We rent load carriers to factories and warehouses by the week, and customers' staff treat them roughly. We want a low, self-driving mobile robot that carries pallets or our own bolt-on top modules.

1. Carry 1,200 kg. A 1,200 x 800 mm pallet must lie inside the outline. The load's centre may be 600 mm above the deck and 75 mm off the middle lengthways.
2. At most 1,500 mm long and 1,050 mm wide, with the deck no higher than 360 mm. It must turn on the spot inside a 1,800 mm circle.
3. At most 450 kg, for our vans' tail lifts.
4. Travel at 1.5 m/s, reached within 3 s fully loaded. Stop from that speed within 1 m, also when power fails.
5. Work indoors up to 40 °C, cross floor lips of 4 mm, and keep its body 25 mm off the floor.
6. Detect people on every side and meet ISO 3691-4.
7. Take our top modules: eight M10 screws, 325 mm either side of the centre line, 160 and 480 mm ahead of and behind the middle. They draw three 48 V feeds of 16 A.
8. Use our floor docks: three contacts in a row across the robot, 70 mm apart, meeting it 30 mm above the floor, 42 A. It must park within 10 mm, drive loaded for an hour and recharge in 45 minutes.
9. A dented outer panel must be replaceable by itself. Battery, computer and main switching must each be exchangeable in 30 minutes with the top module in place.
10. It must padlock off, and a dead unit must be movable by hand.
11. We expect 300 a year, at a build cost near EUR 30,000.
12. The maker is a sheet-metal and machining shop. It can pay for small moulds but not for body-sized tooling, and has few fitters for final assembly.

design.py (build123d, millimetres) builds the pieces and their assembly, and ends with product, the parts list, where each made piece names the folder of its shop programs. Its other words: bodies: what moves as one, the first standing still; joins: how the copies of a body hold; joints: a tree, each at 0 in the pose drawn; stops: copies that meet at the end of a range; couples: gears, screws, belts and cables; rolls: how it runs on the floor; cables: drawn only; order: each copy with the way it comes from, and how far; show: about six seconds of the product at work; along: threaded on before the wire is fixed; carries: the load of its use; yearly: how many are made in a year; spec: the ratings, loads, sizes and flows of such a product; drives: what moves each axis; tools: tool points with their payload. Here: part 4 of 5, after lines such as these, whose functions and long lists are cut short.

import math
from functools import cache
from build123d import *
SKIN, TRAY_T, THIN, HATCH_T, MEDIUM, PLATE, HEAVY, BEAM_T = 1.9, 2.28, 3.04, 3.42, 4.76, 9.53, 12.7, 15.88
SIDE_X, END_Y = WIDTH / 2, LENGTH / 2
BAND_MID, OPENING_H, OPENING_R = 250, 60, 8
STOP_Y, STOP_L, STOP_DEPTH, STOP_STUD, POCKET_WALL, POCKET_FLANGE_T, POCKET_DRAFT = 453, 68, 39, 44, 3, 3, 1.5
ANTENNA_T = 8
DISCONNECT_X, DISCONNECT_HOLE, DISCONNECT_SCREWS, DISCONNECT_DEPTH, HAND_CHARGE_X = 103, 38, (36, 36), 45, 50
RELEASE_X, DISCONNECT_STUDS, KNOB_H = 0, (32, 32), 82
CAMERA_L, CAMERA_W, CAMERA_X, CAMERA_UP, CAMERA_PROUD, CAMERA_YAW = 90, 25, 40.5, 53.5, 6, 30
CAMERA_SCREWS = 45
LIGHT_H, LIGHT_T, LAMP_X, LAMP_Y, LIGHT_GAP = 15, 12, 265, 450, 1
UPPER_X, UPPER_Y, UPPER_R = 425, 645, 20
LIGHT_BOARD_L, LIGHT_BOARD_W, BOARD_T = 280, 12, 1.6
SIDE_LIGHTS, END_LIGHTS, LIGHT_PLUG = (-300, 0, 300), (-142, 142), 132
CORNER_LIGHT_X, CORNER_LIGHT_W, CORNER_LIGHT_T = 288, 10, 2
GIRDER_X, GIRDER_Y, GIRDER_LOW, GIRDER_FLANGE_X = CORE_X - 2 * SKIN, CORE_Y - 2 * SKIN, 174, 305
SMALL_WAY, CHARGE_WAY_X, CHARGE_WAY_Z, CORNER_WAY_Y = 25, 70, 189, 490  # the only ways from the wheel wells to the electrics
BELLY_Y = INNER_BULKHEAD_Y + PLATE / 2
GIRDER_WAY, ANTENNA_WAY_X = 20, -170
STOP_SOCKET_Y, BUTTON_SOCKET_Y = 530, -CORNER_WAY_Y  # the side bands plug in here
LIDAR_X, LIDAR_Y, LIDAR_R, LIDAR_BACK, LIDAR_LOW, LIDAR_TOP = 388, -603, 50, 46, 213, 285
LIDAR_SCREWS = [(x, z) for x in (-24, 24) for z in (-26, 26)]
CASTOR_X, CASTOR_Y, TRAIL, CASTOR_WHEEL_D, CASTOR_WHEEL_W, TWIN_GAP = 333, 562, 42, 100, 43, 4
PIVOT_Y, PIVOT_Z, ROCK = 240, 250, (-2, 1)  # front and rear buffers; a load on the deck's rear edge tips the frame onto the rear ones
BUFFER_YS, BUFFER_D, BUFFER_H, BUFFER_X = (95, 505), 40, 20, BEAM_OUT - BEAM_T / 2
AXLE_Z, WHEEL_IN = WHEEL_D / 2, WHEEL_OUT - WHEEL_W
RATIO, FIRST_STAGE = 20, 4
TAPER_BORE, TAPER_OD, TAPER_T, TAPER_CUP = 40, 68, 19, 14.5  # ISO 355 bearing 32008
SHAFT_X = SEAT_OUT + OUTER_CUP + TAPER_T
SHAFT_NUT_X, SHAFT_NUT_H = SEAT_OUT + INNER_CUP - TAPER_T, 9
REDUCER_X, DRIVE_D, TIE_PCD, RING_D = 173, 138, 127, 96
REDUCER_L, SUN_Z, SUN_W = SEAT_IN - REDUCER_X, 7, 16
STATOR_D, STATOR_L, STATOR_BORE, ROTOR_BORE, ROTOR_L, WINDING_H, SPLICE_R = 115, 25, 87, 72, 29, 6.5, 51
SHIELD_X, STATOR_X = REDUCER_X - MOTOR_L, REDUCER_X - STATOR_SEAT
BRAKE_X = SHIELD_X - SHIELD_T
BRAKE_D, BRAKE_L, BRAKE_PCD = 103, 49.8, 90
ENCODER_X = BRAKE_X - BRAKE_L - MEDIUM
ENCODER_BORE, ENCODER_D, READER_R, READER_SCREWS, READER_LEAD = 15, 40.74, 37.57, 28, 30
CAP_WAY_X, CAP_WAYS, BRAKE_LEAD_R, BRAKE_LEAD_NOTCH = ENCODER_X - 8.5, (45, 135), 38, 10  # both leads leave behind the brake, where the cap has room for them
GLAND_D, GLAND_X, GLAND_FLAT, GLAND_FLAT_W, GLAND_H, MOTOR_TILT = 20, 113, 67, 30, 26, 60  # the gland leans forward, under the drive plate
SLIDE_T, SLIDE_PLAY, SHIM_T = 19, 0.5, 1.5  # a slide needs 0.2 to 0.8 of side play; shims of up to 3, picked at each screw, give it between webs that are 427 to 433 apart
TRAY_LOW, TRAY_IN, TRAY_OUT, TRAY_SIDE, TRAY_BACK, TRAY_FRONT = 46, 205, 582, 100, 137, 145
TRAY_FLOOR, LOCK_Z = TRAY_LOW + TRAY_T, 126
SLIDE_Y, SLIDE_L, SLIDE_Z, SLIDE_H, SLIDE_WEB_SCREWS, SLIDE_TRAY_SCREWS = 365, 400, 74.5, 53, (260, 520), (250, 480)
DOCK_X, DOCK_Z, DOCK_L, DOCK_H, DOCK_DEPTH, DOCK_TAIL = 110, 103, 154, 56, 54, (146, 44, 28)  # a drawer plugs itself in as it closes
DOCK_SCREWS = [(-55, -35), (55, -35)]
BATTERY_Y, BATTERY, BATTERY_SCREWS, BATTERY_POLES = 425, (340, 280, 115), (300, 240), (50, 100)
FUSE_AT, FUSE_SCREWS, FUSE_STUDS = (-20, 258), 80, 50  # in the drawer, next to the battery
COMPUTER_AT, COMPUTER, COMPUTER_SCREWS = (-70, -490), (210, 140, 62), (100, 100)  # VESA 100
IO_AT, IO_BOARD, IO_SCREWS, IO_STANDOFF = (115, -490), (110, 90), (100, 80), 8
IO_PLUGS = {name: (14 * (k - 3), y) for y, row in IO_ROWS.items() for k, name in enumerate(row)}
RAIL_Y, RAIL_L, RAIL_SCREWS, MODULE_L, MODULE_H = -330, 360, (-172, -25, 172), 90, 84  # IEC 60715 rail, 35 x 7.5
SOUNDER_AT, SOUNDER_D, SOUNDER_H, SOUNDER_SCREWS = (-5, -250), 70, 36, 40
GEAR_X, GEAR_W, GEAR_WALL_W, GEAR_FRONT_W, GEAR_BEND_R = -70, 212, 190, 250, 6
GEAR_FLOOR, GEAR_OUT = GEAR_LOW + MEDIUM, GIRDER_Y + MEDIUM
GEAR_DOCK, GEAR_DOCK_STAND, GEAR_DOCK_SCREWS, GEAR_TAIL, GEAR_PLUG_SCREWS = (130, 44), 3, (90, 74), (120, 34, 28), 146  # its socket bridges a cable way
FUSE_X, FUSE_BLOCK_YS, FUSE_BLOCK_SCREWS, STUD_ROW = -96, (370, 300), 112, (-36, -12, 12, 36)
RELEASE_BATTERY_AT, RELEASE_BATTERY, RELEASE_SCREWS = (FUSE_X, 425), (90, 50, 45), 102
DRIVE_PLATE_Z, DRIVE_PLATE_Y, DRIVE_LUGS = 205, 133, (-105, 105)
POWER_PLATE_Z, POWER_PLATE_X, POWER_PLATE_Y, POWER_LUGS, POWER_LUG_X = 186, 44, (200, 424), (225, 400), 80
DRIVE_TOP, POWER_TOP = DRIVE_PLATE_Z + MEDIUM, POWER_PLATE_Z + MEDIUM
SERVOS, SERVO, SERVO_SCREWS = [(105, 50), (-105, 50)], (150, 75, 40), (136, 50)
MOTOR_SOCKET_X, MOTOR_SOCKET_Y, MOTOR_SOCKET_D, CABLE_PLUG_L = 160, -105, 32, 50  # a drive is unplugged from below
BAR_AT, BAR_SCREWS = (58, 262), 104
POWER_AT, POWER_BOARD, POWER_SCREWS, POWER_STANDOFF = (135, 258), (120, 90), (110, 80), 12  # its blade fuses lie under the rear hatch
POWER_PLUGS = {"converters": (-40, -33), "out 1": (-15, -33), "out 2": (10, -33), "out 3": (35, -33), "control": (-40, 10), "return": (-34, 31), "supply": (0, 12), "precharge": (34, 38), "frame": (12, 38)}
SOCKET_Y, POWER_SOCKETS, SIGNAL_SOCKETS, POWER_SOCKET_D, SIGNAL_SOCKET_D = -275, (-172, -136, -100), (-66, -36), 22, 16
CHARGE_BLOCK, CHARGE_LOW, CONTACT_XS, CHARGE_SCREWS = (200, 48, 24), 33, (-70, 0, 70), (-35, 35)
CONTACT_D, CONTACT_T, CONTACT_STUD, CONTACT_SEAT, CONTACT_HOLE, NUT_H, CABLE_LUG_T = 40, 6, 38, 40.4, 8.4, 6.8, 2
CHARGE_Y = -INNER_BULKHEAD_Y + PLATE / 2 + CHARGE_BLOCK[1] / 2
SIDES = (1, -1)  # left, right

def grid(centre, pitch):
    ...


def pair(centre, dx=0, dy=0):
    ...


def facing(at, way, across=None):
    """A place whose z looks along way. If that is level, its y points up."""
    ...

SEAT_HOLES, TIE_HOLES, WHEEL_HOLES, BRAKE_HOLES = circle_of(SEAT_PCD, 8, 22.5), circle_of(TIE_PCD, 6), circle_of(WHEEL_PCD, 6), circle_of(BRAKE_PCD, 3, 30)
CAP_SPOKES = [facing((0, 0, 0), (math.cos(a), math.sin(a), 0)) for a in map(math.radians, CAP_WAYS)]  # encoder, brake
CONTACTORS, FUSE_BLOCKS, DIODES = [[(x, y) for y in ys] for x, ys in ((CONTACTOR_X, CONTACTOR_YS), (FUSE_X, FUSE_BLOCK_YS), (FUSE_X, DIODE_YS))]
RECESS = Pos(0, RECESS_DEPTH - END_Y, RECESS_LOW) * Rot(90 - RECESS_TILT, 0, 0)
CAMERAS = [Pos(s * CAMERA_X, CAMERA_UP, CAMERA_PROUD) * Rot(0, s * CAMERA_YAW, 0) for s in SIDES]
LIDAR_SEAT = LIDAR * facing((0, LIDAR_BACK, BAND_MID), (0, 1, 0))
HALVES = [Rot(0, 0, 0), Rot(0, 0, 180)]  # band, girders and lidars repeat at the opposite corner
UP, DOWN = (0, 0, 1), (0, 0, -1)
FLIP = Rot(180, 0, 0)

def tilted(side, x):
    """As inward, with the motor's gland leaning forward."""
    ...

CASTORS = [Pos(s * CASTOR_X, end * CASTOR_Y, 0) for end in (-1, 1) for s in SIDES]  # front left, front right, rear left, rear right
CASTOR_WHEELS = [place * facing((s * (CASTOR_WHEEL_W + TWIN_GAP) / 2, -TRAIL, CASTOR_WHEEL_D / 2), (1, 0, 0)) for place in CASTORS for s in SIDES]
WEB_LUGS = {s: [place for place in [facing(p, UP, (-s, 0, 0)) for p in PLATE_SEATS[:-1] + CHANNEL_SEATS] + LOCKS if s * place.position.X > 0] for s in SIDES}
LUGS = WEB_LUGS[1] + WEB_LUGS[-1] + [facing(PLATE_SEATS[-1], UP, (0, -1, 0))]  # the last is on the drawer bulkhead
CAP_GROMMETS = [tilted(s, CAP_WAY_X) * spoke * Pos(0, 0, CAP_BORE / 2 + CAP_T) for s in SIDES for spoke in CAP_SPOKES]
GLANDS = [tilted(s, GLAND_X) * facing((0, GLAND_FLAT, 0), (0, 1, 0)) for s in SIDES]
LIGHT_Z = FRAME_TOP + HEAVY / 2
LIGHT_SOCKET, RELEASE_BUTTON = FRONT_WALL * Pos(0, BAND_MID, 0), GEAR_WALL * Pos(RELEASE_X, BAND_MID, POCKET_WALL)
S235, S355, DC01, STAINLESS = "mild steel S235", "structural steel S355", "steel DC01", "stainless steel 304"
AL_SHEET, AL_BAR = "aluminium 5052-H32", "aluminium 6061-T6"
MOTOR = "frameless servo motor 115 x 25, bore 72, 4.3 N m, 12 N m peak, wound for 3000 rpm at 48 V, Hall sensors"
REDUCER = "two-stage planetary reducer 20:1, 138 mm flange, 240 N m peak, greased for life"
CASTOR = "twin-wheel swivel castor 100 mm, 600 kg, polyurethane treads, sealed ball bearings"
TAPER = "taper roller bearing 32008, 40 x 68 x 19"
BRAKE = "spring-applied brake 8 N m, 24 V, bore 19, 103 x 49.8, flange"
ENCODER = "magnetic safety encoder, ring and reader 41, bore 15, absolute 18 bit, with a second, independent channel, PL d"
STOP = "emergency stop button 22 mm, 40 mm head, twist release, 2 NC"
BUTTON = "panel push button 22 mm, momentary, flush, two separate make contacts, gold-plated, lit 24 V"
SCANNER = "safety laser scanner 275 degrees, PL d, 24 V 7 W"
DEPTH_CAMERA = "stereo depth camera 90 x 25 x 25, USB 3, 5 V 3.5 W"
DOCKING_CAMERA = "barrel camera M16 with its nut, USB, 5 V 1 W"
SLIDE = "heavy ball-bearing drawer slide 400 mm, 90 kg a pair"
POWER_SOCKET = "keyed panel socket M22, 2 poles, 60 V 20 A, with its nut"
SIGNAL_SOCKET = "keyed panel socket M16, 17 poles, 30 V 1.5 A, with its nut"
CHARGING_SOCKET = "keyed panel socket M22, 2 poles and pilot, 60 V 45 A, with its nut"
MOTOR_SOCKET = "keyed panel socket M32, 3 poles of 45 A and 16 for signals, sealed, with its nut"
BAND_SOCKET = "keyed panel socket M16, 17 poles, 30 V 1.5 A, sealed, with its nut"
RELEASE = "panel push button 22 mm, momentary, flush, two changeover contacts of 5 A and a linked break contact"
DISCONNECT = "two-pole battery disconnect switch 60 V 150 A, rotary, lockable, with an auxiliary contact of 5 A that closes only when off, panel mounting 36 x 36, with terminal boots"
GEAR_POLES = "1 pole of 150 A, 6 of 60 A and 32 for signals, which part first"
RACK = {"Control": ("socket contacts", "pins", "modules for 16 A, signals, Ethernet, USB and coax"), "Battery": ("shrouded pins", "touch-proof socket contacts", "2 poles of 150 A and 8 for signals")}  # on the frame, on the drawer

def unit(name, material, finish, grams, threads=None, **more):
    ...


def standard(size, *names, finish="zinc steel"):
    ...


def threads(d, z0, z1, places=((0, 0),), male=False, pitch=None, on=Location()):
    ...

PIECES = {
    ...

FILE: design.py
    **standard("ISO2338 10x24", "Deck dowel", finish="steel"),
    **standard("CLINCH M4", "Clinch nut"),
    **standard("STANDOFF M3x8", "Short standoff"),
    **standard("STANDOFF M3x12", "Long standoff"),
    **standard("ORING 47x2.5", "Wiper ring", finish="black rubber"),
    **standard("ORING 100x2.5", "Motor seal", finish="black rubber"),
    **standard("BEARING 6205", "Front bearing outer ring", "Front bearing inner ring", finish="steel"),
    **standard("BEARING 6204", "Rear bearing outer ring", "Rear bearing inner ring", finish="steel"),
    "Pocket stud": unit("weld stud M4 x 10, ISO 13918 PT, aluminium AlMg3", AL_SHEET, "aluminium", 0.4, threads(4, 2, 10, male=True)),
    "Pocket nut": unit("self-locking flange nut M4, class 8, zinc plated", "steel, class 8", "zinc steel", 1.5, threads(4, 0, 4.6)),
    "Slide shim": unit("slotted shim 35 x 30 with a tab, stainless, 1.5 thick, from a set of 0.1 to 3", STAINLESS, "stainless steel", 13),
    "Drawer knob": unit("mushroom knob 25 mm with an M5 stud", AL_BAR, "black anodised aluminium", 19, threads(5, 0, -6, male=True)),
    **dict.fromkeys(("Charging block washer", "Strap washer"), unit("large washer 6.4 x 18 x 1.6, ISO 7093, zinc plated", S235, "zinc steel", 2.8)),
    "Pivot circlip": unit("shaft circlip DIN 471 35 x 1.5, groove 33 x 1.6", "spring steel", "blackened steel", 4),
    "Motor key": unit("parallel key DIN6885 A 6 x 6 x 14, steel C45", "steel C45", "steel", 3.6),
    "Shaft nut": unit("shaft nut KM8, M40 x 1.5, DIN 981", "steel C45", "blackened steel", 85, threads(TAPER_BORE, 0, SHAFT_NUT_H, pitch=1.5)),
    "Tab washer": unit("tab lock washer MB8, 40 x 62 x 1.25, DIN 5406", DC01, "steel", 12),
    "Wave washer": unit("wave spring washer for a 47 mm bearing seat, 0.5 thick, 3 high when free, 120 N", "spring steel", "blackened steel", 1.6, flexible=True),
    "Cable lug": unit("tubular crimp cable lug 10 mm2 for M8, bent 90 degrees", "copper", "tin-plated steel", 10),
    "Pilot lug": unit("tubular crimp cable lug 4 mm2 for M8, bent 90 degrees", "copper", "tin-plated steel", 7),  # takes both pilot leads, of 1.5 mm2 each
    "Bulkhead grommet": unit("rubber edge grommet for a 160 x 56 opening", "rubber EPDM", "black rubber", 15, flexible=True),
    "Sealing grommet": unit("rubber membrane grommet for a 25 mm hole, 25 x 19, 10 mm panel", "rubber EPDM", "black rubber", 4, flexible=True),
    "Girder grommet": unit("rubber grommet for a 20 mm hole, 20 x 15, 5 mm panel", "rubber", "black rubber", 2, flexible=True),
    "Motor gland": unit("cable gland M20 x 1.5, nylon, IP68, with a seal for four leads", "pa6", "black plastic", 12, threads(GLAND_D, 0, -8, male=True, pitch=1.5)),
    "Static strap": unit("antistatic strap 25 x 3, conductive rubber with a wire core", "rubber", "black rubber", 10, flexible=True),
    "Cap grommet": unit("rubber grommet for a 10 mm hole, 10 x 7, 1.5 mm panel", "rubber", "black rubber", 0.7, flexible=True),

    "Buffer": unit("polyurethane buffer 40 x 20 on a steel disc with an M8 stud", "rubber", "#c9a227 plastic", 45, threads(8, 0, 12, male=True)),

    "Pivot bush": unit("flanged composite bush 35 x 39 x 26, flange 47", "mild steel strip with sintered bronze and PTFE lining", "tin-plated steel", 53),
    "Castor plate": unit(CASTOR, S235, "blackened steel", 1480),
    "Castor fork": unit(CASTOR, S235, "blackened steel", 1270),
    "Castor wheel": unit(CASTOR, "cast iron", "#26282a paint", 1150),
    "Castor tyre": unit(CASTOR, "TPU", "#2b2b2c plastic", 145),
    "Wheel bearing cup": unit(TAPER, "bearing steel 100Cr6", "ground steel", 89),
    "Wheel bearing cone": unit(TAPER, "bearing steel 100Cr6", "ground steel", 181),
    "Shaft seal": unit("rotary shaft seal 50 x 72 x 8, type AS, nbr", "rubber", "black rubber", 37),
    "Reducer ring": unit(REDUCER, "alloy steel 42CrMo4", "blackened steel", 4900, threads(5, 0, 12, TIE_HOLES) + threads(8, REDUCER_L, REDUCER_L - 18, SEAT_HOLES)),
    "Reducer sun": unit(REDUCER, "case-hardening steel 16MnCr5", "steel", 63),
    "Reducer carrier": unit(REDUCER, "case-hardening steel 16MnCr5", "steel", 580),
    "Reducer output": unit(REDUCER, "case-hardening steel 16MnCr5", "steel", 1010),
    "Stator": unit(MOTOR, "laminated silicon steel", "steel", 549),
    "Stator windings": unit(MOTOR, "copper, potted", "copper", 370),
    "Rotor": unit(MOTOR, "steel ring with neodymium magnets", "nickel", 367),
    "Brake": unit(BRAKE, S235, "zinc steel", 1787),
    "Brake disc": unit(BRAKE, "steel hub, aluminium disc with linings", "black linings", 144),
    "Encoder reader": unit(ENCODER, "zinc die casting", "zinc", 32),
    "Encoder ring": unit(ENCODER, S235, "blackened steel", 112, threads(4, 13.5, ENCODER_BORE / 2, on=facing((0, 0, 14), (0, 1, 0)))),

    "Lidar": unit(SCANNER, "aluminium A380", "#1b1b1c paint", 620, threads(5, 0, -10, LIDAR_SCREWS, on=facing((0, LIDAR_BACK, BAND_MID), (0, 1, 0)))),
    "Lidar window": unit(SCANNER, "PC", "#08080a plastic", 90),
    "Depth camera": unit(DEPTH_CAMERA, AL_BAR, "aluminium", 68, threads(3, -CAMERA_W, 6 - CAMERA_W, pair((0, 0), dy=CAMERA_SCREWS))),
    "Depth camera glass": unit(DEPTH_CAMERA, "glass", "#17181b plastic", 4),
    "Docking camera": unit(DOCKING_CAMERA, AL_BAR, "#0c0c0d paint", 30, threads(16, 0, -22, male=True, pitch=1)),
    "Docking camera nut": unit(DOCKING_CAMERA, "brass C360", "nickel", 3, threads(16, 0, 2.5, pitch=1)),
    "Antenna": unit("adhesive antenna 2.4 and 5 GHz, 80 x 30, with a snap-on coax socket", "ABS", "black plastic", 20),
    "Stop button": unit(STOP, "pa6", "black plastic", 14, threads(22, -13, -0.5, male=True, pitch=1.5)),
    "Stop button head": unit(STOP, "pa6", "#c62a1c plastic", 14),
    "Stop button nut": unit(STOP, "pa6", "grey plastic", 4, threads(22, -8, -2, pitch=1.5)),
    "Stop contacts": unit(STOP, "pa6", "grey plastic", 28),
    "Push button": unit(BUTTON, STAINLESS, "stainless steel", 34, threads(22, 0, -16, male=True, pitch=1)),
    "Reset button": unit(BUTTON, STAINLESS, "blackened steel", 34, threads(22, 0, -16, male=True, pitch=1)),
    "Button nut": unit(BUTTON, "nickel brass", "nickel", 5, threads(22, -2, -5, pitch=1)),
    "Power socket": unit(POWER_SOCKET, "zinc", "nickel", 35, threads(POWER_SOCKET_D, 0, -14, male=True, pitch=1)),
    "Power socket nut": unit(POWER_SOCKET, "nickel brass", "nickel", 4, threads(POWER_SOCKET_D, 0, 2.5, pitch=1)),
    "Charging socket": unit(CHARGING_SOCKET, "zinc", "nickel", 40, threads(POWER_SOCKET_D, 0, -14, male=True, pitch=1)),
    "Charging socket nut": unit(CHARGING_SOCKET, "nickel brass", "nickel", 4, threads(POWER_SOCKET_D, 0, 2.5, pitch=1)),
    "Signal socket": unit(SIGNAL_SOCKET, "zinc", "nickel", 20, threads(SIGNAL_SOCKET_D, 0, -14, male=True, pitch=1)),
    "Light socket": unit(SIGNAL_SOCKET, "zinc", "nickel", 20, threads(SIGNAL_SOCKET_D, 0, -14, male=True, pitch=1) + threads(SIGNAL_SOCKET_D, 4, 16, male=True, pitch=1)),
    **dict.fromkeys(("Signal socket nut", "Light socket nut"), unit(SIGNAL_SOCKET, "nickel brass", "nickel", 3, threads(SIGNAL_SOCKET_D, 0, 2.5, pitch=1))),
    **dict.fromkeys(("Light plug", "Band plug"), unit("keyed cable plug M16, 17 poles, 30 V 1.5 A", "zinc", "nickel", 25, threads(SIGNAL_SOCKET_D, 4, 16, pitch=1))),
    "Band socket": unit(BAND_SOCKET, "zinc", "nickel", 20, threads(SIGNAL_SOCKET_D, 0, -14, male=True, pitch=1) + threads(SIGNAL_SOCKET_D, 4, 16, male=True, pitch=1)),
    "Band socket nut": unit(BAND_SOCKET, "nickel brass", "nickel", 3, threads(SIGNAL_SOCKET_D, 0, 2.5, pitch=1)),
    "Motor socket": unit(MOTOR_SOCKET, "zinc", "nickel", 85, threads(MOTOR_SOCKET_D, 0, -14, male=True, pitch=1.5) + threads(MOTOR_SOCKET_D, 4, 16, male=True, pitch=1.5)),
    "Motor socket nut": unit(MOTOR_SOCKET, "nickel brass", "nickel", 11, threads(MOTOR_SOCKET_D, 0, 4, pitch=1.5)),
    "Motor plug": unit("keyed cable plug M32, 3 poles of 45 A and 16 for signals, sealed", "zinc", "nickel", 110, threads(MOTOR_SOCKET_D, 4, 16, pitch=1.5)),
    "Release button": unit(RELEASE, STAINLESS, "stainless steel", 34, threads(22, 0, -16, male=True, pitch=1)),
    "Release button nut": unit(RELEASE, "nickel brass", "nickel", 5, threads(22, -2, -5, pitch=1)),
    "Head light": unit("flexible LED strip 24 V 6 W, white and amber, 10 wide, self-adhesive", "silicone", "#ffffff plastic", 9, flexible=True),
    "Tail light": unit("flexible LED strip 24 V 6 W, red and amber, 10 wide, self-adhesive", "silicone", "#f4685e plastic", 9, flexible=True),

    "Slide rail": unit(SLIDE, DC01, "zinc steel", 620, threads(5, 0, 6, [p for y in SLIDE_WEB_SCREWS for p in pair((0, 0), dx=2 * (y - SLIDE_Y))])),
    "Slide runner": unit(SLIDE, DC01, "zinc steel", 560, threads(5, SLIDE_T, 8, [(y - SLIDE_Y, 0) for y in SLIDE_TRAY_SCREWS])),
    **{f"{drawer} socket": unit(f"floating rack connector, fixed half with {fixed}, 2 mm of float each way, {poles}", "PC", "grey plastic", 380) for drawer, (fixed, moving, poles) in RACK.items()},
    **{f"{drawer} plug": unit(f"floating rack connector, drawer half with {moving}, {poles}", "PC", "grey plastic", 300, threads(4, TRAY_IN - BELLY_Y, TRAY_IN - BELLY_Y - 5, DOCK_SCREWS))
       for drawer, (fixed, moving, poles) in RACK.items()},
    "Switchgear socket": unit(f"floating rack connector, fixed half with touch-proof socket contacts, 2 mm of float each way, {GEAR_POLES}", "PC", "grey plastic", 380),
    "Switchgear plug": unit(f"floating rack connector, drawer half with shrouded pins, {GEAR_POLES}", "PC", "grey plastic", 300, threads(4, TRAY_IN - BELLY_Y, TRAY_IN - BELLY_Y - 5.5, pair((0, 0), dx=GEAR_PLUG_SCREWS))),
    "Battery": unit("lithium iron phosphate battery 48 V 21 Ah, 150 A peak, with protection board, thermistors, CAN, a self-powered wake input for a dry contact and one for 24 V", DC01, "#2a4a78 paint", 17000, threads(6, 0, 12, grid((0, 0), BATTERY_SCREWS))),
    "Computer": unit("fanless industrial computer 12 V 45 W with Wi-Fi, VESA 100", AL_BAR, "black anodised aluminium", 2100, threads(4, 0, 9, grid((0, 0), COMPUTER_SCREWS))),
    "Sounder": unit("sounder 24 V 3 W, 95 dB", "ABS", "black plastic", 110, threads(4, 0, 9, pair((0, 0), dx=SOUNDER_SCREWS))),
    "Mounting rail": unit("top-hat rail 35 x 7.5, IEC 60715, 360 long", "galvanised steel DX51D", "zinc steel", 125),
    "Converter 24 V": unit("rail converter 48 V to 24 V, 10 A, 240 W", AL_SHEET, "aluminium", 560),
    "Converter 12 V": unit("rail converter 48 V to 12 V, 10 A, 120 W", AL_SHEET, "aluminium", 480),
    "Ethernet switch": unit("rail Ethernet switch, 5 ports, 24 V 3 W", "PC-ABS", "grey plastic", 220),
    "Safety controller": unit("rail safety controller PL e with speed monitor for two encoders, 24 V, 20 inputs, 12 short-circuit-proof outputs of 2 A, two of them brake outputs with holding at half voltage", "PC-ABS", "yellow plastic", 650),
    "Servo drive": unit("servo drive 48 V, 40 A, 100 A peak, CANopen, safe torque off, chopper of 75 A peak, logic on its own 24 V input", AL_BAR, "#31506e paint", 560),
    "Inertial unit": unit("six-axis inertial unit, CAN, 24 V 1 W", AL_BAR, "orange paint", 60),
    "Braking resistor": unit("braking resistor 0.82 ohm 200 W, 4 kW for 1 s, in an aluminium case", AL_BAR, "aluminium", 260),
    "Main fuse": unit("bolt-down fuse 150 A 58 V in its covered holder", "PA6-GF30", "black plastic", 140, threads(4, 0, 9, pair((0, 0), dx=FUSE_SCREWS))),
    "Fuse block": unit("covered fuse block 150 A 58 V, four ways of 3 to 60 A, with its fuses and terminal boots", "PA6-GF30", "black plastic", 260),
    "Blocking diode": unit("ideal-diode module 60 V 50 A, with terminal boots", AL_BAR, "black anodised aluminium", 120),
    "Release battery": unit("lithium iron phosphate buffer battery 24 V 1.5 Ah, 5 A, with charger, protection board and thermistor", "ABS", "#2a4a78 plastic", 420),
    "Disconnect": unit(DISCONNECT, "PA6-GF30", "black plastic", 340, threads(4, 0, -10, grid((0, 0), DISCONNECT_SCREWS))),
    "Disconnect knob": unit(DISCONNECT, "PA6-GF30", "red plastic", 25),
    "Contactor": unit("sealed contactor 150 A 60 V with mirror contact and terminal boots, coil 24 V 6 W", "PA6-GF30", "black plastic", 200),
    "Return bar": unit("bus bar 150 A with four M8 studs under boots, on an insulating foot", "PA6-GF30", "black plastic", 140),
}


# ---------------------------------------------------------------- what moves as one, and what holds it
def nos(name, *numbers):
    return [f"{name}-{k}" for k in numbers]


def span(name, last, first=1):
    return nos(name, *range(first, last + 1))


def kit(k, *contents):
    """The copies of the k-th of several like sets, counted from 1. An entry is a name, or (name, copies in a set)."""
    counted = [(entry, 1) if isinstance(entry, str) else entry for entry in contents]
    return [copy for name, count in counted for copy in span(name, k * count, (k - 1) * count + 1)]


def joined(how, ones, others):
    return [[a, b, how] for a in ones for b in others]


def lugs(k):
    """On the k-th web: for the equipment plates, the connector plate and the drawers."""
    left = len(WEB_LUGS[1])
    return span("Lug", left) if k == 1 else span("Lug", len(LUGS) - 1, left + 1)


HANDS = {1: ("left", 1), 2: ("right", -1)}
CORNERS = {1: "front left", 2: "front right", 3: "rear left", 4: "rear right"}
END_GIRDERS, END_BANDS = ["Front girder-1", "Rear girder-1"], ["Front band-1", "Rear band-1"]
BULKHEADS, BULKHEAD_LUG = span("Inner bulkhead", 2) + ["Outer bulkhead-1", "Drawer bulkhead-1"], f"Lug-{len(LUGS)}"
# All screws of drives, pivots and castors, go in with threadlocker, which is not listed as a join
BODIES, JOINS, JOINTS, STOPS_AT, COUPLES = {"frame": []}, [], [], [], []
for k, (hand, side) in HANDS.items():
    rocker, wheel, rotor, carrier = (f"{hand} {part}" for part in ("rocker", "wheel", "rotor", "carrier"))
    BODIES[rocker] = kit(k + 2, "Castor plate", ("Castor screw", 4)) + kit(
        k, "Rocker beam", "Pivot hub", "Rear castor pad", "Rear gusset", ("Pivot bush", 2), ("Wiper ring", 2), "Hub housing", ("Reducer screw", 8), ("Wheel bearing cup", 2), "Shaft seal", "Reducer ring",
        "Motor housing", "Motor seal", "Motor gland", "Stator", "Stator windings", "Front bearing outer ring", "Rear bearing outer ring", "Wave washer", "End shield", "Brake", "Encoder plate", ("Brake screw", 3),
        "Encoder reader", ("Reader screw", 2), "Brake cap", ("Cap grommet", 2), ("Tie screw", 6))
    BODIES[wheel] = kit(k, "Wheel shaft", ("Wheel bearing cone", 2), "Tab washer", "Shaft nut", "Wheel core", "Tyre", ("Wheel screw", 6), "Reducer output")
    BODIES[carrier] = kit(k, "Reducer carrier")
    BODIES[rotor] = kit(k, "Rotor shaft", "Rotor hub", "Rotor", ("Motor key", 2), "Front bearing inner ring", "Rear bearing inner ring", "Brake disc", "Encoder ring", "Encoder set screw", "Reducer sun")
    JOINTS += [{"name": rocker, "type": "hinge", "on": "frame", "moves": rocker, "at": [side * BUFFER_X, PIVOT_Y, PIVOT_Z], "axis": [1, 0, 0], "range": list(ROCK), "holds_by": "load"}]
    JOINTS += [{"name": part, "type": "hinge", "on": rocker, "moves": part, "at": [side * x, 0, AXLE_Z], "axis": [1, 0, 0]} for part, x in ((wheel, SHAFT_X), (carrier, REDUCER_X), (rotor, STATOR_X))]
    STOPS_AT += [{"joint": rocker, "at": angle, "between": [f"Rocker beam-{k}", buffer]} for angle, buffer in zip(ROCK, kit(k, ("Buffer", 2)))]
    COUPLES += [{"follows": carrier, "drive": wheel, "ratio": RATIO / FIRST_STAGE, "between": kit(k, "Reducer carrier", "Reducer output"), "unit": True},
                {"follows": rotor, "drive": carrier, "ratio": FIRST_STAGE, "between": kit(k, "Reducer sun", "Reducer carrier"), "unit": True}]
    # base frame and rockers: MIG fillets
    JOINS += joined("weld", kit(k, "Web"), span("Belly plate", 2) + BULKHEADS + END_GIRDERS + kit(k, "Front castor pad", "Front gusset", "Pivot boss", ("Buffer plate", 2)))
    JOINS += joined("weld", kit(k, "Web"), lugs(k))
    JOINS += joined("weld", kit(k, "Side girder"), BULKHEADS + kit(k, "Pivot cheek", "Corner plate", ("Deck pad", 4)) + [END_GIRDERS[2 - k]])
    JOINS += joined("weld", kit(k, "Corner plate"), [END_GIRDERS[k - 1]]) + joined("weld", kit(k, "Drawer guide"), ["Drawer bulkhead-1", "Rear girder-1"])
    JOINS += joined("weld", kit(k, "Front castor pad"), kit(k, "Front gusset") + ["Outer bulkhead-1"]) + joined("weld", kit(k, "Rear castor pad"), kit(k, "Rear gusset"))
    JOINS += joined("weld", kit(k, "Rocker beam"), kit(k, "Pivot hub", "Rear castor pad", "Rear gusset"))
    # drive
    JOINS += joined("press", kit(k, "Pivot hub"), kit(k, ("Pivot bush", 2))) + joined("press", kit(k, "Hub housing"), kit(k, ("Wheel bearing cup", 2), "Shaft seal"))
    JOINS += [kit(k, "Pivot circlip", "Pivot pin") + ["snap"]]
    JOINS += joined("press", kit(k, "Wheel shaft"), kit(k, ("Wheel bearing cone", 2))) + joined("press", kit(k, "Rotor shaft"), kit(k, "Rotor hub", "Front bearing inner ring", "Rear bearing inner ring"))
    JOINS += [kit(k, "Tyre", "Wheel core") + ["overmould"], kit(k, "Stator", "Motor housing") + ["glue"], kit(k, "Rotor", "Rotor hub") + ["glue"]]
    # covers: TIG tacks and capacitor-discharge studs; foam tape behind windows, antennas, lights and diffusers
    band, end_skirt = ("Left band-1", "Front skirt-1") if k == 1 else ("Right band-1", "Rear skirt-1")
    JOINS += joined("weld", kit(k, "Side skirt"), kit(2 * k - 1, ("Cover tab", 2))) + joined("weld", [end_skirt], kit(2 * k, ("Cover tab", 2))) + joined("weld", [band], kit(k, ("Pocket stud", 2)))
    JOINS += joined("glue", [band], kit(k, ("Window", 3))[:2]) + joined("glue", [END_BANDS[k - 1]], kit(k, ("Window", 3))[2:] + kit(k, "Wide window")) + [kit(k, "Antenna", "Wide window") + ["glue"]]
    JOINS += joined("glue", ["Deck-1"], kit(k, "Side diffuser", "End diffuser", "Head light diffuser", "Tail light diffuser")) + joined("glue", ["Upper frame-1"], kit(k, ("Light board", 5), "Head light", "Tail light"))
    JOINS += joined("press", kit(k, "Lidar bracket"), kit(k, ("Lidar dowel", 2)))
JOINS += [["Drawer bulkhead-1", BULKHEAD_LUG, "weld"], ["Deck-1", "Upper frame-1", "weld"], ["Camera recess-1", "Front skirt-1", "weld"]] + joined("press", ["Upper frame-1"], span("Deck dowel", 2))
JOINS += joined("weld", ["Left band-1"], nos("Pocket stud", 5, 6))
JOINS += joined("press", ["Control drawer-1"], span("Clinch nut", 3) + span("Short standoff", 4)) + joined("press", ["Power plate-1"], span("Long standoff", 4))
RAIL_MODULES = ["Converter 24 V-1", "Converter 12 V-1", "Ethernet switch-1", "Safety controller-1"]
JOINS += joined("snap", ["Mounting rail-1"], RAIL_MODULES)

ROLLING = [[f"{hand} wheel", f"Tyre-{k}"] for k, (hand, side) in HANDS.items()]
for k, corner in CORNERS.items():
    swivel = f"{corner} castor"
    BODIES[swivel] = kit(k, "Castor fork")
    JOINTS += [{"name": swivel, "type": "hinge", "on": "frame" if k <= 2 else f"{HANDS[k - 2][0]} rocker", "moves": swivel, "at": list(CASTORS[k - 1].position), "axis": [0, 0, 1], "holds_by": "load"}]
    for twin, n in (("a", 2 * k - 1), ("b", 2 * k)):
        BODIES[f"{swivel} wheel {twin}"] = kit(n, "Castor wheel", "Castor tyre")
        JOINTS += [{"name": f"{swivel} wheel {twin}", "type": "hinge", "on": swivel, "moves": f"{swivel} wheel {twin}", "at": list(CASTOR_WHEELS[n - 1].position), "axis": [1, 0, 0]}]
        ROLLING += [[f"{swivel} wheel {twin}", f"Castor tyre-{n}"]]


# ---------------------------------------------------------------- order of assembly
def put(copies, way=None, travel=60):
    return {"put": [copies] if isinstance(copies, str) else copies, **({"from": list(way), "travel": travel} if way else {})}


def through(copies, *moves):
    return {"put": copies, "path": [list(move) for move in moves]}


def group(name, *steps):
    return {"group": name, "steps": list(steps)}


def way_of(place):
    return list((place * Pos(0, 0, 1)).position - place.position)


LEFT, RIGHT, FRONT, BACK = (1, 0, 0), (-1, 0, 0), (0, -1, 0), (0, 1, 0)


def frame_steps():
    steps = [put(span("Belly plate", 2))]
    for k, (hand, side) in HANDS.items():
        out, inside = (side, 0, 0), (-side, 0, 0)
        steps += [put(kit(k, "Web"), out), put(lugs(k), inside), put(kit(k, "Pivot boss", ("Buffer plate", 2)), out)]
    steps += [put(BULKHEADS, UP, 300), put(BULKHEAD_LUG, FRONT)]
    for k, (hand, side) in HANDS.items():
        steps += [put(kit(k, "Front castor pad"), FRONT, 200), put(kit(k, "Front gusset"), UP, 200)]
    steps += [put(END_GIRDERS[k - 1], (0, -side, 0), 120) for k, (hand, side) in HANDS.items()] + [put(span("Drawer guide", 2), BACK, 420)]
    for k, (hand, side) in HANDS.items():
        steps += [group(f"{hand} girder", put(kit(k, "Side girder")), put(kit(k, ("Deck pad", 4)), DOWN, 140), put(kit(k, "Pivot cheek"), (-side, 0, 0), 90)), put(f"@{hand} girder", (side, 0, 0), 150)]
    return steps + [put(kit(k, "Corner plate"), (side, -side, 0), 120) for k, (hand, side) in HANDS.items()]


def castor_group(k):
    return group(f"castor {k}", put(kit(k, "Castor plate", "Castor fork", ("Castor wheel", 2), ("Castor tyre", 2))))


def castor_screws(k):
    screws, fork = kit(k, ("Castor screw", 4)), kit(k, "Castor fork", ("Castor wheel", 2), ("Castor tyre", 2))
    return [put(screws[1::2], DOWN, 110) | {"aside": dict.fromkeys(fork, [0, TRAIL + 20, 0])}, put(screws[0::2], DOWN, 110)]


def rocker_groups(k):
    hand, side = HANDS[k]
    out, inside = (side, 0, 0), (-side, 0, 0)
    (inner_cup, outer_cup), (inner_cone, outer_cone) = kit(k, ("Wheel bearing cup", 2)), kit(k, ("Wheel bearing cone", 2))
    (sun_key, brake_key), (inner_bush, outer_bush), (inner_wiper, outer_wiper) = kit(k, ("Motor key", 2)), kit(k, ("Pivot bush", 2)), kit(k, ("Wiper ring", 2))
    inner_washer, outer_washer = kit(k, ("Thrust washer", 2))
    return [
        group(f"{hand} tyre", put(kit(k, "Wheel core")), {"put": kit(k, "Tyre"), "in_place": "poured"}),
        group(f"{hand} hub", put(kit(k, "Hub housing")), put(inner_cup, inside), put(outer_cup, out), put(outer_cone, out), put(kit(k, "Shaft seal"), out), put(kit(k, "Wheel shaft"), out, 120),
              put(inner_cone, inside, 80), put(kit(k, "Tab washer"), inside, 70), put(kit(k, "Shaft nut"), inside)),
        group(f"{hand} rotor", put(kit(k, "Rotor shaft")), put(kit(k, "Rotor hub"), inside, 160), put(kit(k, "Rotor"), inside, 160), put(kit(k, "Front bearing outer ring", "Front bearing inner ring"), out),
              put(kit(k, "Rear bearing outer ring", "Rear bearing inner ring"), inside, 110), put([sun_key, brake_key], UP)),
        group(f"{hand} motor", put(kit(k, "Motor housing")), put(kit(k, "Stator", "Stator windings"), inside, 80), put(f"@{hand} rotor", inside, 120), put(kit(k, "Wave washer"), inside, 110), put(kit(k, "End shield"), inside, 110),
              put(kit(k, "Brake", "Brake disc"), inside, 90), put(kit(k, "Encoder plate"), inside), put(kit(k, ("Brake screw", 3)), inside, 80), put(kit(k, "Encoder ring"), inside), put(kit(k, "Encoder set screw"), UP, 10),
              put(kit(k, "Encoder reader"), inside), put(kit(k, ("Reader screw", 2)), inside), put(kit(k, "Motor gland"), way_of(GLANDS[k - 1])), put(kit(k, "Motor seal"), out)),
        group(f"{hand} cap", put(kit(k, "Brake cap")), *[put(kit(n, "Cap grommet"), way_of(CAP_GROMMETS[n - 1]), 10) for n in (2 * k - 1, 2 * k)]),
        group(f"{hand} pin", put(kit(k, "Pivot pin")), put(inner_washer, out, 140)),
        castor_group(k + 2),
        group(f"{hand} rocker", put(kit(k, "Rocker beam")), put(kit(k, "Pivot hub"), out, 140), put(kit(k, "Rear castor pad"), out), put(kit(k, "Rear gusset"), UP),
              put(inner_bush, inside), put(outer_bush, out), put(inner_wiper, inside), put(outer_wiper, out),
              put(f"@{hand} pin", inside, 140), put(outer_washer, out), put(kit(k, "Pivot circlip"), out),
              put(kit(k, "Reducer ring", "Reducer sun", "Reducer carrier", "Reducer output"), inside), put(f"@{hand} hub", out), put(kit(k, ("Reducer screw", 8)), out),
              put(f"@{hand} motor", inside), put(f"@{hand} cap", inside, 90), put(kit(k, ("Tie screw", 6)), inside, 110), put(f"@{hand} tyre", out, 80), put(kit(k, ("Wheel screw", 6)), out),
              put(f"@castor {k + 2}", DOWN), *castor_screws(k + 2)),
        put(f"@{hand} rocker", DOWN, 300), put(kit(k, "Pivot plug"), out), put(kit(k, "Pivot screw"), out, 200)]


def slide_steps(k):
    return [step for n, side in zip((2 * k - 1, 2 * k), SIDES) for step in (put(kit(n, "Slide rail", "Slide runner"), (side, 0, 0)), through(kit(n, ("Runner screw", 2)), (-side * 20, 0, 0), (0, 0, 100)))]


def drawer_steps(k, name, way):
    rails = [step for n, side in zip((2 * k - 1, 2 * k), SIDES) for step in (through(kit(n, ("Slide shim", 2)), (0, 0, 70), (-side * 30, 0, 0), (0, 0, 200)), put(kit(n, ("Rail screw", 2)), (side, 0, 0), 20))]
    return [put(f"@{name}", way, 560), *rails, put(kit(k, ("Drawer screw", 2)), way)]


def lidar_steps(k):
    seat = way_of(HALVES[k - 1] * LIDAR_SEAT)
    outside = [-v for v in seat]
    return [group(f"lidar bracket {k}", put(kit(k, "Lidar bracket")), put(kit(k, ("Lidar dowel", 2)), seat)),
            group(f"lidar {k}", put(kit(k, "Lidar", "Lidar window")), put(f"@lidar bracket {k}", seat), put(kit(k, ("Lidar screw", 4)), seat)),
            put(f"@lidar {k}", outside, 150), *[through(kit(k, part), [70 * v for v in seat], (0, 0, 120)) for part in ("Lidar jack screw", "Lidar jack nut")], put(kit(k, ("Lidar bracket screw", 2)), outside, 120)]


def band_steps(k, band, *more):
    hand, side = HANDS[k]
    out, inside, end, behind = (side, 0, 0), (-side, 0, 0), (0, -side, 0), (0, side, 0)
    windows = kit(k, ("Window", 3))
    return [group(f"{hand} stop", put(kit(k, "Stop pocket")), put(kit(k, "Stop button", "Stop button head"), out), put(kit(k, "Stop button nut"), inside), put(kit(k, "Stop contacts"), inside)),
            group(f"{hand} band", put(band), put(kit(k, ("Pocket stud", 2)), inside), *more, put(windows[:2], inside), put(f"@{hand} stop", inside, 100), put(kit(k, ("Pocket nut", 2)), inside)),
            group(f"end band {k}", put(END_BANDS[k - 1]), put(windows[2:] + kit(k, "Wide window"), behind, 100), put(kit(k, "Antenna"), behind, 100)),
            put(kit(k, "Band plug") + ["Band plug-3"] * (k == 1), out),  # on the band's leads, while the band is held off
            put(f"@{hand} band", out, 120), put(f"@end band {k}", end, 160), put(kit(k, ("Lip screw", 15))[:9], out, 100), put(kit(k, ("Lip screw", 15))[9:], end, 100)]


RECESS_OUT = way_of(RECESS)
RECESS_IN = [-v for v in RECESS_OUT]
ORDER = [
    group("base frame", *frame_steps()), put("@base frame"),
    put(span("Bulkhead grommet", 4), FRONT, 15), put(span("Bulkhead grommet", 6, 5), BACK, 15), *[put(kit(k, ("Sealing grommet", 2)), way, 15) for k, way in enumerate((LEFT, RIGHT, FRONT, BACK, BACK), 1)],
    put("Girder grommet-1", FRONT), put("Girder grommet-2", BACK), put(span("Buffer", 4), DOWN),
    put(nos("Band socket", 1, 3), LEFT), through(nos("Band socket nut", 1, 3), (-80, 0, 0), (0, 0, 100)), put("Band socket-2", RIGHT), through(["Band socket nut-2"], (80, 0, 0), (0, 0, 100)),
    put("Static strap-1", FRONT), put("Strap washer-1", FRONT), put("Strap screw-1", FRONT), put("Light socket-1", FRONT), put("Light socket nut-1", BACK, 30),
    group("charging block", put("Charging block-1"), put(span("Charging contact", 3), DOWN), put(span("Contact nut", 3), UP), put(span("Cable lug", 2) + ["Pilot lug-1"], UP), put(span("Contact nut", 6, 4), UP)),
    put("@charging block", DOWN, 80), put(span("Charging block washer", 2), BACK), put(span("Charging block screw", 2), BACK, 70),
    put(span("Control socket", 2), FRONT), put(span("Socket screw", 4), FRONT), put("Battery socket-1", BACK, 540), put(nos("Socket screw", 5, 6), BACK, 540),
    through(["Switchgear socket-1"], (0, 4, 0), (0, 0, 120)), through(span("Socket screw", 10, 7), (0, 80, 0), (0, 0, 120)),
    group("cameras", put("Camera bracket-1"), *[step for k, place in enumerate(CAMERAS, 1) for step in (put(kit(k, "Depth camera", "Depth camera glass"), way_of(RECESS * place)), put(kit(k, ("Camera screw", 2)), way_of(RECESS * place * FLIP)))],
          put("Docking camera-1", RECESS_OUT), put("Docking camera nut-1", RECESS_IN)),
    group("control drawer", put("Control drawer-1"), put(span("Control plug", 2), BACK), put(span("Plug screw", 4), FRONT), put(span("Clinch nut", 3) + span("Short standoff", 4), DOWN), *slide_steps(1),
          put("Camera post-1", FRONT), put(span("Camera post screw", 2), BACK), put("@cameras", RECESS_OUT), put(span("Camera post screw", 4, 3), RECESS_OUT),
          put(["Mounting rail-1", "Computer-1", "Sounder-1", "IO board-1"], UP, 120),
          put(span("Mounting rail screw", 3) + span("Board screw", 4), UP), put(span("Tray screw", 6), DOWN), put(RAIL_MODULES, UP, 120)),
    group("battery drawer", put("Battery drawer-1"), put("Battery plug-1", FRONT), put(span("Plug screw", 6, 5), BACK), *slide_steps(2), put(["Battery-1", "Main fuse-1"], UP, 120),
          put(span("Battery screw", 4) + span("Tray screw", 8, 7), DOWN)),
    *drawer_steps(1, "control drawer", FRONT), *drawer_steps(2, "battery drawer", BACK),
    *[step for k in (1, 2) for step in (castor_group(k), put(f"@castor {k}", DOWN, 140), *castor_screws(k))],
    *rocker_groups(1), *rocker_groups(2),
    group("drive plate", put("Drive plate-1"), put(span("Motor socket", 2), DOWN), put(span("Motor socket nut", 2), UP), put(span("Servo drive", 2) + span("Braking resistor", 2) + ["Inertial unit-1"], UP), put(span("Equipment screw", 14), UP)),
    group("power plate", put("Power plate-1"), put(span("Long standoff", 4), DOWN), put(["Power board-1", "Return bar-1"], UP), put(span("Equipment screw", 16, 15) + span("Board screw", 8, 5), UP)),
    group("connector plate", put("Connector plate-1"), put(span("Power socket", 3) + span("Signal socket", 2), UP), put(span("Power socket nut", 3) + span("Signal socket nut", 2), DOWN)),
    put(["@drive plate"], UP, 120), put(["@power plate"], UP, 140), put(["@connector plate"], UP, 100), put(span("Plate screw", 7) + span("Connector plate screw", 4), UP), put(span("Motor plug", 2), DOWN, 40),
    *lidar_steps(1), *lidar_steps(2),
    group("lid", put("Deck-1"), put("Upper frame-1", DOWN), put(span("Deck dowel", 2), DOWN),
          put(span("Light board", 3), LEFT, 10), put(nos("Light board", 4, 5), FRONT, 10), put(span("Light board", 8, 6), RIGHT, 10), put(nos("Light board", 9, 10), BACK, 10),
          *[put(light, (side, end, 0), 15) for name, end in (("Head light", -1), ("Tail light", 1)) for light, side in zip(span(name, 2), SIDES)],
          put(span("Side diffuser", 2) + span("End diffuser", 2), DOWN), put(span("Head light diffuser", 2) + span("Tail light diffuser", 2), DOWN)),
    put("@lid", UP, 100), put(span("Deck screw", 8) + span("Lifting hole plug", 4), UP), put("Light plug-1", FRONT),
    group("switchgear", put("Switchgear drawer-1"), put("Switchgear plug-1", FRONT), put(span("Switchgear plug screw", 2), BACK),
          through(["Disconnect-1", "Disconnect knob-1"], (0, -KNOB_H - 2, 0), (0, 0, 120)), put("Service pocket-1", BACK, 80), put(span("Disconnect screw", 4), BACK, 100),
          put("Charging socket-1", BACK, 110), put("Charging socket nut-1", FRONT, 30), put("Release button-1", BACK, 130), put("Release button nut-1", FRONT, 40), put("Drawer knob-1", BACK),
          put(span("Contactor", 4) + span("Fuse block", 2) + span("Blocking diode", 2) + ["Release battery-1"], UP, 100), put(span("Equipment screw", 34, 17), UP, 100)),
    put("@switchgear", BACK, 500), put(span("Switchgear drawer screw", 2), BACK, 100),
    group("front skirt", put("Front skirt-1"), put("Camera recess-1", (0, 1, -0.1), 100), put(nos("Cover tab", 3, 4), BACK)),
    group("rear skirt", put("Rear skirt-1"), put(nos("Cover tab", 7, 8), FRONT)),
    group("left skirt", put("Side skirt-1"), put(nos("Cover tab", 1, 2), RIGHT)), group("right skirt", put("Side skirt-2"), put(nos("Cover tab", 5, 6), LEFT)),
    put("@left skirt", LEFT, 120), put("@right skirt", RIGHT, 120), put("@front skirt", FRONT, 160), put("@rear skirt", BACK, 160),
    group("controls", put("Control pocket-1"), put(span("Push button", 2) + ["Reset button-1"], LEFT), put(span("Button nut", 3), RIGHT)),
    *band_steps(1, "Left band-1", put(nos("Pocket stud", 5, 6), RIGHT), put("@controls", RIGHT, 100), put(nos("Pocket nut", 5, 6), RIGHT)), *band_steps(2, "Right band-1"),
    put(["Front gasket-1", "Rear gasket-1"], UP), put(["Front hatch-1", "Rear hatch-1"], UP), put(span("Hatch screw", 9), UP),
]

# ---------------------------------------------------------------- harness
def cable(d, colour, *corners, start="frame", riding=1):
    """Runs straight from corner to corner and bends at 3.2 diameters. So many of its first points ride on the body start."""
    points = [Vector(*c) for c in corners]
    ways = [(b - a).normalized() for a, b in zip(points, points[1:])]
    marks = [(points[0], ways[0])]
    for point, before, after in zip(points[1:], ways, ways[1:]):
        cut = 3.2 * d * math.tan(math.radians(before.get_angle(after)) / 2)
        marks += [(point - before * cut, before), (point + after * cut, after)]
    marks += [(points[-1], ways[-1])]
    return {"d": d, "finish": f"{colour} rubber", "through": [[start if k < riding else "frame", [round(v, 2) for v in at], [round(v, 4) for v in way]] for k, (at, way) in enumerate(marks)]}


def alongside(first, *corners):
    """The corners of a lead that starts at first and keeps its distance from the way through those."""
    points, moved = [Vector(*c) for c in corners], [Vector(*first)]
    ways = [(b - a).normalized() for a, b in zip(points, points[1:])]
    for point, before, after in zip(points[1:], ways, ways[1:] + ways[-1:]):
        moved.append(moved[-1] + before * ((point - moved[-1]).dot(before + after) / before.dot(before + after)))
    return moved


def spot(place, x=0, y=0, z=0):
    return tuple((place * Pos(x, y, z)).position)


def drop(terminal, z):
    """The last two corners of a cable that comes along at the height z and drops onto a terminal."""
    return (*terminal[:2], z), terminal


def rise(terminal, z):
    return drop(terminal, z)[::-1]


def io_plug(name):
    return IO_AT[0] + IO_PLUGS[name][0], IO_AT[1] + IO_PLUGS[name][1], TRAY_LOW + IO_STANDOFF + BOARD_T


def power_plug(name):
    return POWER_AT[0] + POWER_PLUGS[name][0], POWER_AT[1] + POWER_PLUGS[name][1], POWER_PLATE_Z + POWER_STANDOFF + BOARD_T


def rail_terminal(module, dx, end):
    return module[0] + dx, RAIL_Y + end * 35, TRAY_FLOOR + MODULE_H - 2


def computer_socket(dx, end):
    return COMPUTER_AT[0] + dx, COMPUTER_AT[1] + end * 59, TRAY_FLOOR + COMPUTER[2]


def stud(at, dx, dy, height):
    return at[0] + dx, at[1] + dy, GEAR_FLOOR + height


def drive_plug(x, end, z=238):
    return x, SERVOS[0][1] + end * (SERVO[1] / 2 + 6), z


def dock_socket(x, row, end=-1):
    return x, end * (BELLY_Y + 22 + 12 * row), DOCK_Z + DOCK_H / 2


def dock_plug(x, end=-1):
    return x, end * (TRAY_IN + DOCK_TAIL[2] / 2), DOCK_Z + DOCK_TAIL[1] / 2


def contact_lug(x):
    return x, CHARGE_Y + 14, CHARGE_LOW + CHARGE_BLOCK[2] + NUT_H + 20

def hand_charge(dx, dz=0):
    return dx - HAND_CHARGE_X, GEAR_OUT + POCKET_WALL - 20, BAND_MID + dz


def motor_socket(side, dx, dy):
    return side * (MOTOR_SOCKET_X + dx), MOTOR_SOCKET_Y + dy, DRIVE_PLATE_Z + 20


def behind(place, x, y, *depths):
    return [spot(place, x, y, -depth) for depth in depths]


def over(z, one, other):
    """Rises from one terminal to that height, and drops onto the other."""
    return *rise(one, z), *drop(other, z)


def from_tail(x, z, *corners):
    """The corners of a lead that leaves the switchgear drawer's plug straight toward the rear."""
    return (x, TRAY_IN + GEAR_TAIL[2], z), *corners


def beside_contactors(x, z, *corners):
    """The corners of a lead that leaves that plug's side, and runs along the drawer's left edge."""
    y = TRAY_IN + 16
    return (GEAR_X + GEAR_TAIL[0] / 2, y, z), (x, y, z), *corners


HIGH, LOW, LANE = 268, 262, 238  # heights of the cables in the openings of the bulkheads
(K1_IN, K1_OUT), (K2_OUT, K2_IN), (K3_IN, K3_OUT), (K4_OUT, K4_IN) = [[stud(at, dx, 0, 52) for dx in (-14, 14)] for at in CONTACTORS]
CHARGE_OUT, CHARGE_IN, SWITCH_OUT, SWITCH_IN = [(x, GIRDER_Y - DISCONNECT_DEPTH - 10, z) for x, z in grid((-DISCONNECT_X, BAND_MID), (-DISCONNECT_STUDS[0], DISCONNECT_STUDS[1]))]
AUXILIARY = 37 - DISCONNECT_X, GIRDER_Y - 40, BAND_MID + 25
(DOCK_DIODE_IN, DOCK_DIODE_OUT), (HAND_DIODE_IN, HAND_DIODE_OUT) = [[stud(at, dx, 0, 32) for dx in (18, -18)] for at in DIODES]
RETURNS = [(BAR_AT[0], BAR_AT[1] + y, POWER_TOP + 26) for y in STUD_ROW]
BATTERY_FEED, DRIVE_FEED = [stud(at, 0, 11, 40) for at in FUSE_BLOCKS]
(CHARGE_FUSE, _, CONTROL_FUSE, ATTACHMENT_FUSE), (_, PRECHARGE_FUSE, RIGHT_FUSE, LEFT_FUSE) = [[stud(at, x, -11, 40) for x in STUD_ROW] for at in FUSE_BLOCKS]
GEAR_SOCKET_X, GEAR_SOCKET_Y, GEAR_SOCKET_Z = GEAR_X + GEAR_DOCK[0] / 2, BELLY_Y + GEAR_DOCK_STAND, BAND_MID - GEAR_DOCK[1] / 2  # its left side, its back and its underside
GEAR_TAIL_Y, GEAR_TAIL_Z = TRAY_IN + 17, BAND_MID + GEAR_TAIL[1] / 2
FUSE_OUT, FUSE_IN = [(x, y, TRAY_FLOOR + 32) for x, y in pair(FUSE_AT, dx=FUSE_STUDS)]
PLUG_Y, PLUG_Z = BATTERY_Y - BATTERY[1] / 2, TRAY_FLOOR + 74
TAIL_Y, STRIP_Y, STRIP_Z = TRAY_IN + DOCK_TAIL[2], SERVOS[0][1] - 20, DRIVE_TOP + SERVO[2] + 6
ANTENNA_Y, WAY_Y = END_Y - SKIN - ANTENNA_T, CORNER_WAY_Y
BAND_PLUG_X, BAND_SOCKET_X = GIRDER_X + CABLE_PLUG_L, GIRDER_X - 20
LIGHT_X, LIGHT_Y, RIM_X, RIM_Y, RIM_Z = UPPER_X + BOARD_T, UPPER_Y + BOARD_T, UPPER_X + 12, UPPER_Y + 12, 289


def motor_cables(k):
    """They hang in a loop from the drive to its plug, which takes up the rocker's 12 mm. Above the plate they go on to the servo drive."""
    hand, side = HANDS[k]
    gland, plug, rocker = GLANDS[k - 1], (side * MOTOR_SOCKET_X, MOTOR_SOCKET_Y, DRIVE_PLATE_Z - CABLE_PLUG_L), f"{hand} rocker"
    loop = [spot(gland, z=SPLICE_R - GLAND_FLAT), spot(gland, z=56), (side * GLAND_X, MOTOR_SOCKET_Y, 104), *drop(plug, 104)]
    leads = [cable(d, colour, *alongside(spot(gland, x, y, SPLICE_R - GLAND_FLAT), *loop), start=rocker, riding=2) for d, colour, x, y in ((5, "orange", 2.7, 1.2), (5, "orange", -2.7, 1.2), (5, "orange", 0, -3.4), (3, "green", 0, 4.8))]
    encoder, brake = [tilted(side, CAP_WAY_X) * spoke for spoke in CAP_SPOKES]
    reader = tilted(side, ENCODER_X)
    inside = {"green": (4.5, [spot(reader, 21.5, READER_LEAD, 5), spot(encoder, z=READER_LEAD * math.sqrt(2))], encoder), "black": (4, [spot(tilted(side, BRAKE_X - BRAKE_L) * CAP_SPOKES[1], z=BRAKE_LEAD_R), spot(brake, z=BRAKE_LEAD_R)], brake)}
    for colour, (d, corners, way) in inside.items():
        if way_of(way)[2] > 0:
            onward = [spot(way, z=82), (side * CAP_WAY_X, -124, 170), (side * 60, -124, 94), *drop((plug[0] + side * 8, plug[1] - 9, plug[2]), 94)]
        else:
            onward = [spot(way, z=82), *drop((plug[0] + side * 8, plug[1] + 9, plug[2]), 82)]
        leads.append(cable(d, colour, *corners, *onward, start=rocker, riding=4))
    return leads + [cable(d, colour, *over(285, motor_socket(side, dx, dy), (side * (MOTOR_SOCKET_X + dx - 14), STRIP_Y, STRIP_Z))) for d, colour, dx, dy in ((5, "orange", -7, 6), (5, "orange", -1, 8), (5, "orange", 5, 8), (5, "green", 11, 2))]


def light_cables(side):
    """They stay on the deck, under its rim: a chain through the five boards of one side, and a lead to each corner light."""
    def plug(dx, dz):
        return (side * dx, -GIRDER_Y - CABLE_PLUG_L, BAND_MID + dz), (side * dx, -RIM_Y, BAND_MID + dz)

    def on_end(x, end, face=LIGHT_Y):
        return (side * x, end * RIM_Y, LIGHT_Z), (side * x, end * face, LIGHT_Z)

    def on_side(y, face=LIGHT_X):
        return (side * RIM_X, y, LIGHT_Z), (side * face, y, LIGHT_Z)

    tip, last, head, tail = END_LIGHTS[1] + LIGHT_PLUG, SIDE_LIGHTS[-1] + LIGHT_PLUG, CORNER_LIGHT_X + 12, LAMP_Y + 30
    paths = [[*plug(2, 5), *on_end(END_LIGHTS[1] - LIGHT_PLUG, -1)]]
    paths += [[*on_end(tip, end)[::-1], (side * tip, end * RIM_Y, RIM_Z), (side * 330, end * 640, RIM_Z), (side * 420, end * 640, RIM_Z), (side * 420, end * 470, RIM_Z), (side * RIM_X, end * last, RIM_Z), *on_side(end * last)] for end in SIDES]
    paths += [[*on_side(a + LIGHT_PLUG)[::-1], *on_side(b - LIGHT_PLUG)] for a, b in zip(SIDE_LIGHTS, SIDE_LIGHTS[1:])]
    paths += [[*plug(5, 1), (side * 60, -RIM_Y, 280), (side * head, -RIM_Y, 280), *on_end(head, -1, UPPER_Y + CORNER_LIGHT_T)]]
    paths += [[*plug(5, -4), (side * 60, -RIM_Y, 272), (side * 120, -630, 296), (side * 410, -630, 296), (side * 410, tail - 26, 296), (side * RIM_X, tail, RIM_Z - 2), *on_side(tail, UPPER_X + CORNER_LIGHT_T)]]
    return [cable(3, "white", *path) for path in paths]


def stop_cables(half):
    """The lead on the band has a loop of 500, so that the band can be set down before it is unplugged. The other runs from the socket through the web."""
    band = [(388, STOP_Y - 10, 266), (388, PIVOT_Y - 50, 266), (396, PIVOT_Y - 50, 218), (396, STOP_SOCKET_Y, 218), (444, STOP_SOCKET_Y, 218), (444, STOP_SOCKET_Y, BAND_MID), (BAND_PLUG_X, STOP_SOCKET_Y, BAND_MID)]
    frame = [(BAND_SOCKET_X, STOP_SOCKET_Y, BAND_MID), (330, STOP_SOCKET_Y, BAND_MID), (275, WAY_Y, BAND_MID), (190, WAY_Y, BAND_MID)]
    return [[spot(half, *corner) for corner in corners] for corners in (band, frame)]


def button_cable(place, dz):
    """From a button to the band's plug, with a loop of 400."""
    terminal, x = behind(place, 0, dz, 37 if dz else 30)[0], 384
    loop = [(x, terminal[1], BAND_MID), (x, -230, BAND_MID), (x, -230, 218), (x, BUTTON_SOCKET_Y, 218), (444, BUTTON_SOCKET_Y, 218), (444, BUTTON_SOCKET_Y, BAND_MID), (BAND_PLUG_X, BUTTON_SOCKET_Y, BAND_MID)]
    return cable(3.5, "grey", terminal, *alongside((x, terminal[1], BAND_MID + dz), *loop))


def antenna_cable(half, *onward):
    """It has a loop of 220 behind the end band, and snaps off the antenna."""
    loop = [(-230, -ANTENNA_Y, BAND_MID), (-230, -630, BAND_MID), (-230, -630, 226), (-70, -630, 226), (-70, -630, BAND_MID), (ANTENNA_WAY_X, -630, BAND_MID), (ANTENNA_WAY_X, -550, BAND_MID)]
    return cable(3, "black", *[spot(half, *corner) for corner in loop], *onward)


def to_controls(d, colour, x):
    """From the back of the switchgear socket, over the right drive, to the control drawer's socket."""
    return cable(d, colour, (x, GEAR_SOCKET_Y, LOW), *drop(dock_socket(x, 1), LOW))


def loom(d, colour, terminal, x=None, z=155):
    return cable(d, colour, *rise(terminal, z), *drop(dock_plug(x or terminal[0]), z))


def io_ribbon(x, y, leads):
    """The leads of one row of plugs run back to the drawer's plug, one above another."""
    heights = [DOCK_Z - 18 + 7 * k for k in range(len(leads))]
    return [cable(4, colour, *rise(io_plug(name), z), (x, y, z), (x, -TAIL_Y, z)) for (name, colour), z in zip(leads.items(), heights)]


SWITCHGEAR_CABLES = [
    cable(9, "red", *from_tail(-36, LANE, (-36, SWITCH_IN[1], LANE), SWITCH_IN)), cable(9, "red", SWITCH_OUT, K1_IN), cable(9, "red", K1_IN, (-50, 385, 262), BATTERY_FEED),
    cable(9, "red", K1_OUT, K2_IN), cable(9, "red", K2_OUT, DRIVE_FEED),
    *[cable(d, "red", *from_tail(fuse[0], fuse[2], fuse)) for d, fuse in ((7, LEFT_FUSE), (7, RIGHT_FUSE), (3, PRECHARGE_FUSE))],
    cable(6, "red", *from_tail(-72, 263.5, (-72, 335, 263.5), CONTROL_FUSE)),
    cable(7, "red", ATTACHMENT_FUSE, (-50, 345, 273), (-8, 295, 273), K4_IN), cable(7, "red", *from_tail(K4_OUT[0], K4_OUT[2], K4_OUT)),
    cable(7, "red", *from_tail(-31, 249, (-31, 455, 249), (-31, 480, 263), K3_IN)), cable(7, "red", K3_OUT, (-10, 480, 276), *drop(DOCK_DIODE_IN, 276)),
    cable(7, "red", hand_charge(-4), (-54, 530, BAND_MID), HAND_DIODE_IN), cable(7, "black", *from_tail(-41, 249, (-41, 540, 249), (-46, 562, BAND_MID), hand_charge(4))),
    cable(7, "red", DOCK_DIODE_OUT, HAND_DIODE_OUT), cable(7, "red", HAND_DIODE_OUT, CHARGE_IN), cable(7, "red", CHARGE_OUT, (CHARGE_FUSE[0], 400, CHARGE_OUT[2]), CHARGE_FUSE),
    *[cable(3.5, "yellow", *beside_contactors(25, z, (25, y - 22, z), (x + 22, y - 10, z))) for (x, y), z in zip(sorted(CONTACTORS), (236, 240.5, 245, 249.5))],
    *[cable(d, "black", *beside_contactors(24, z, (24, 525, z), *behind(RELEASE_BUTTON, 0, dz, 56, 37))) for d, z, dz in ((5, 257, -5.5), (6, 264, 5.5))],
    cable(4, "red", *over(281, (-110, GEAR_TAIL_Y, GEAR_TAIL_Z), stud(RELEASE_BATTERY_AT, -14, -15, RELEASE_BATTERY[2]))),
    cable(4, "red", *rise(stud(RELEASE_BATTERY_AT, 30, 15, RELEASE_BATTERY[2]), 283), (AUXILIARY[0], 510, 283), AUXILIARY),
    cable(4, "red", (AUXILIARY[0] + 5, AUXILIARY[1] + 5, AUXILIARY[2]), (-30, 545, 272), *behind(RELEASE_BUTTON, 7, 0, 56, 30)),
    cable(3, "grey", hand_charge(0, 7), (-HAND_CHARGE_X, 550, 257), (-HAND_CHARGE_X, 515, 283), *drop((-HAND_CHARGE_X, GEAR_TAIL_Y, GEAR_TAIL_Z), 283))]
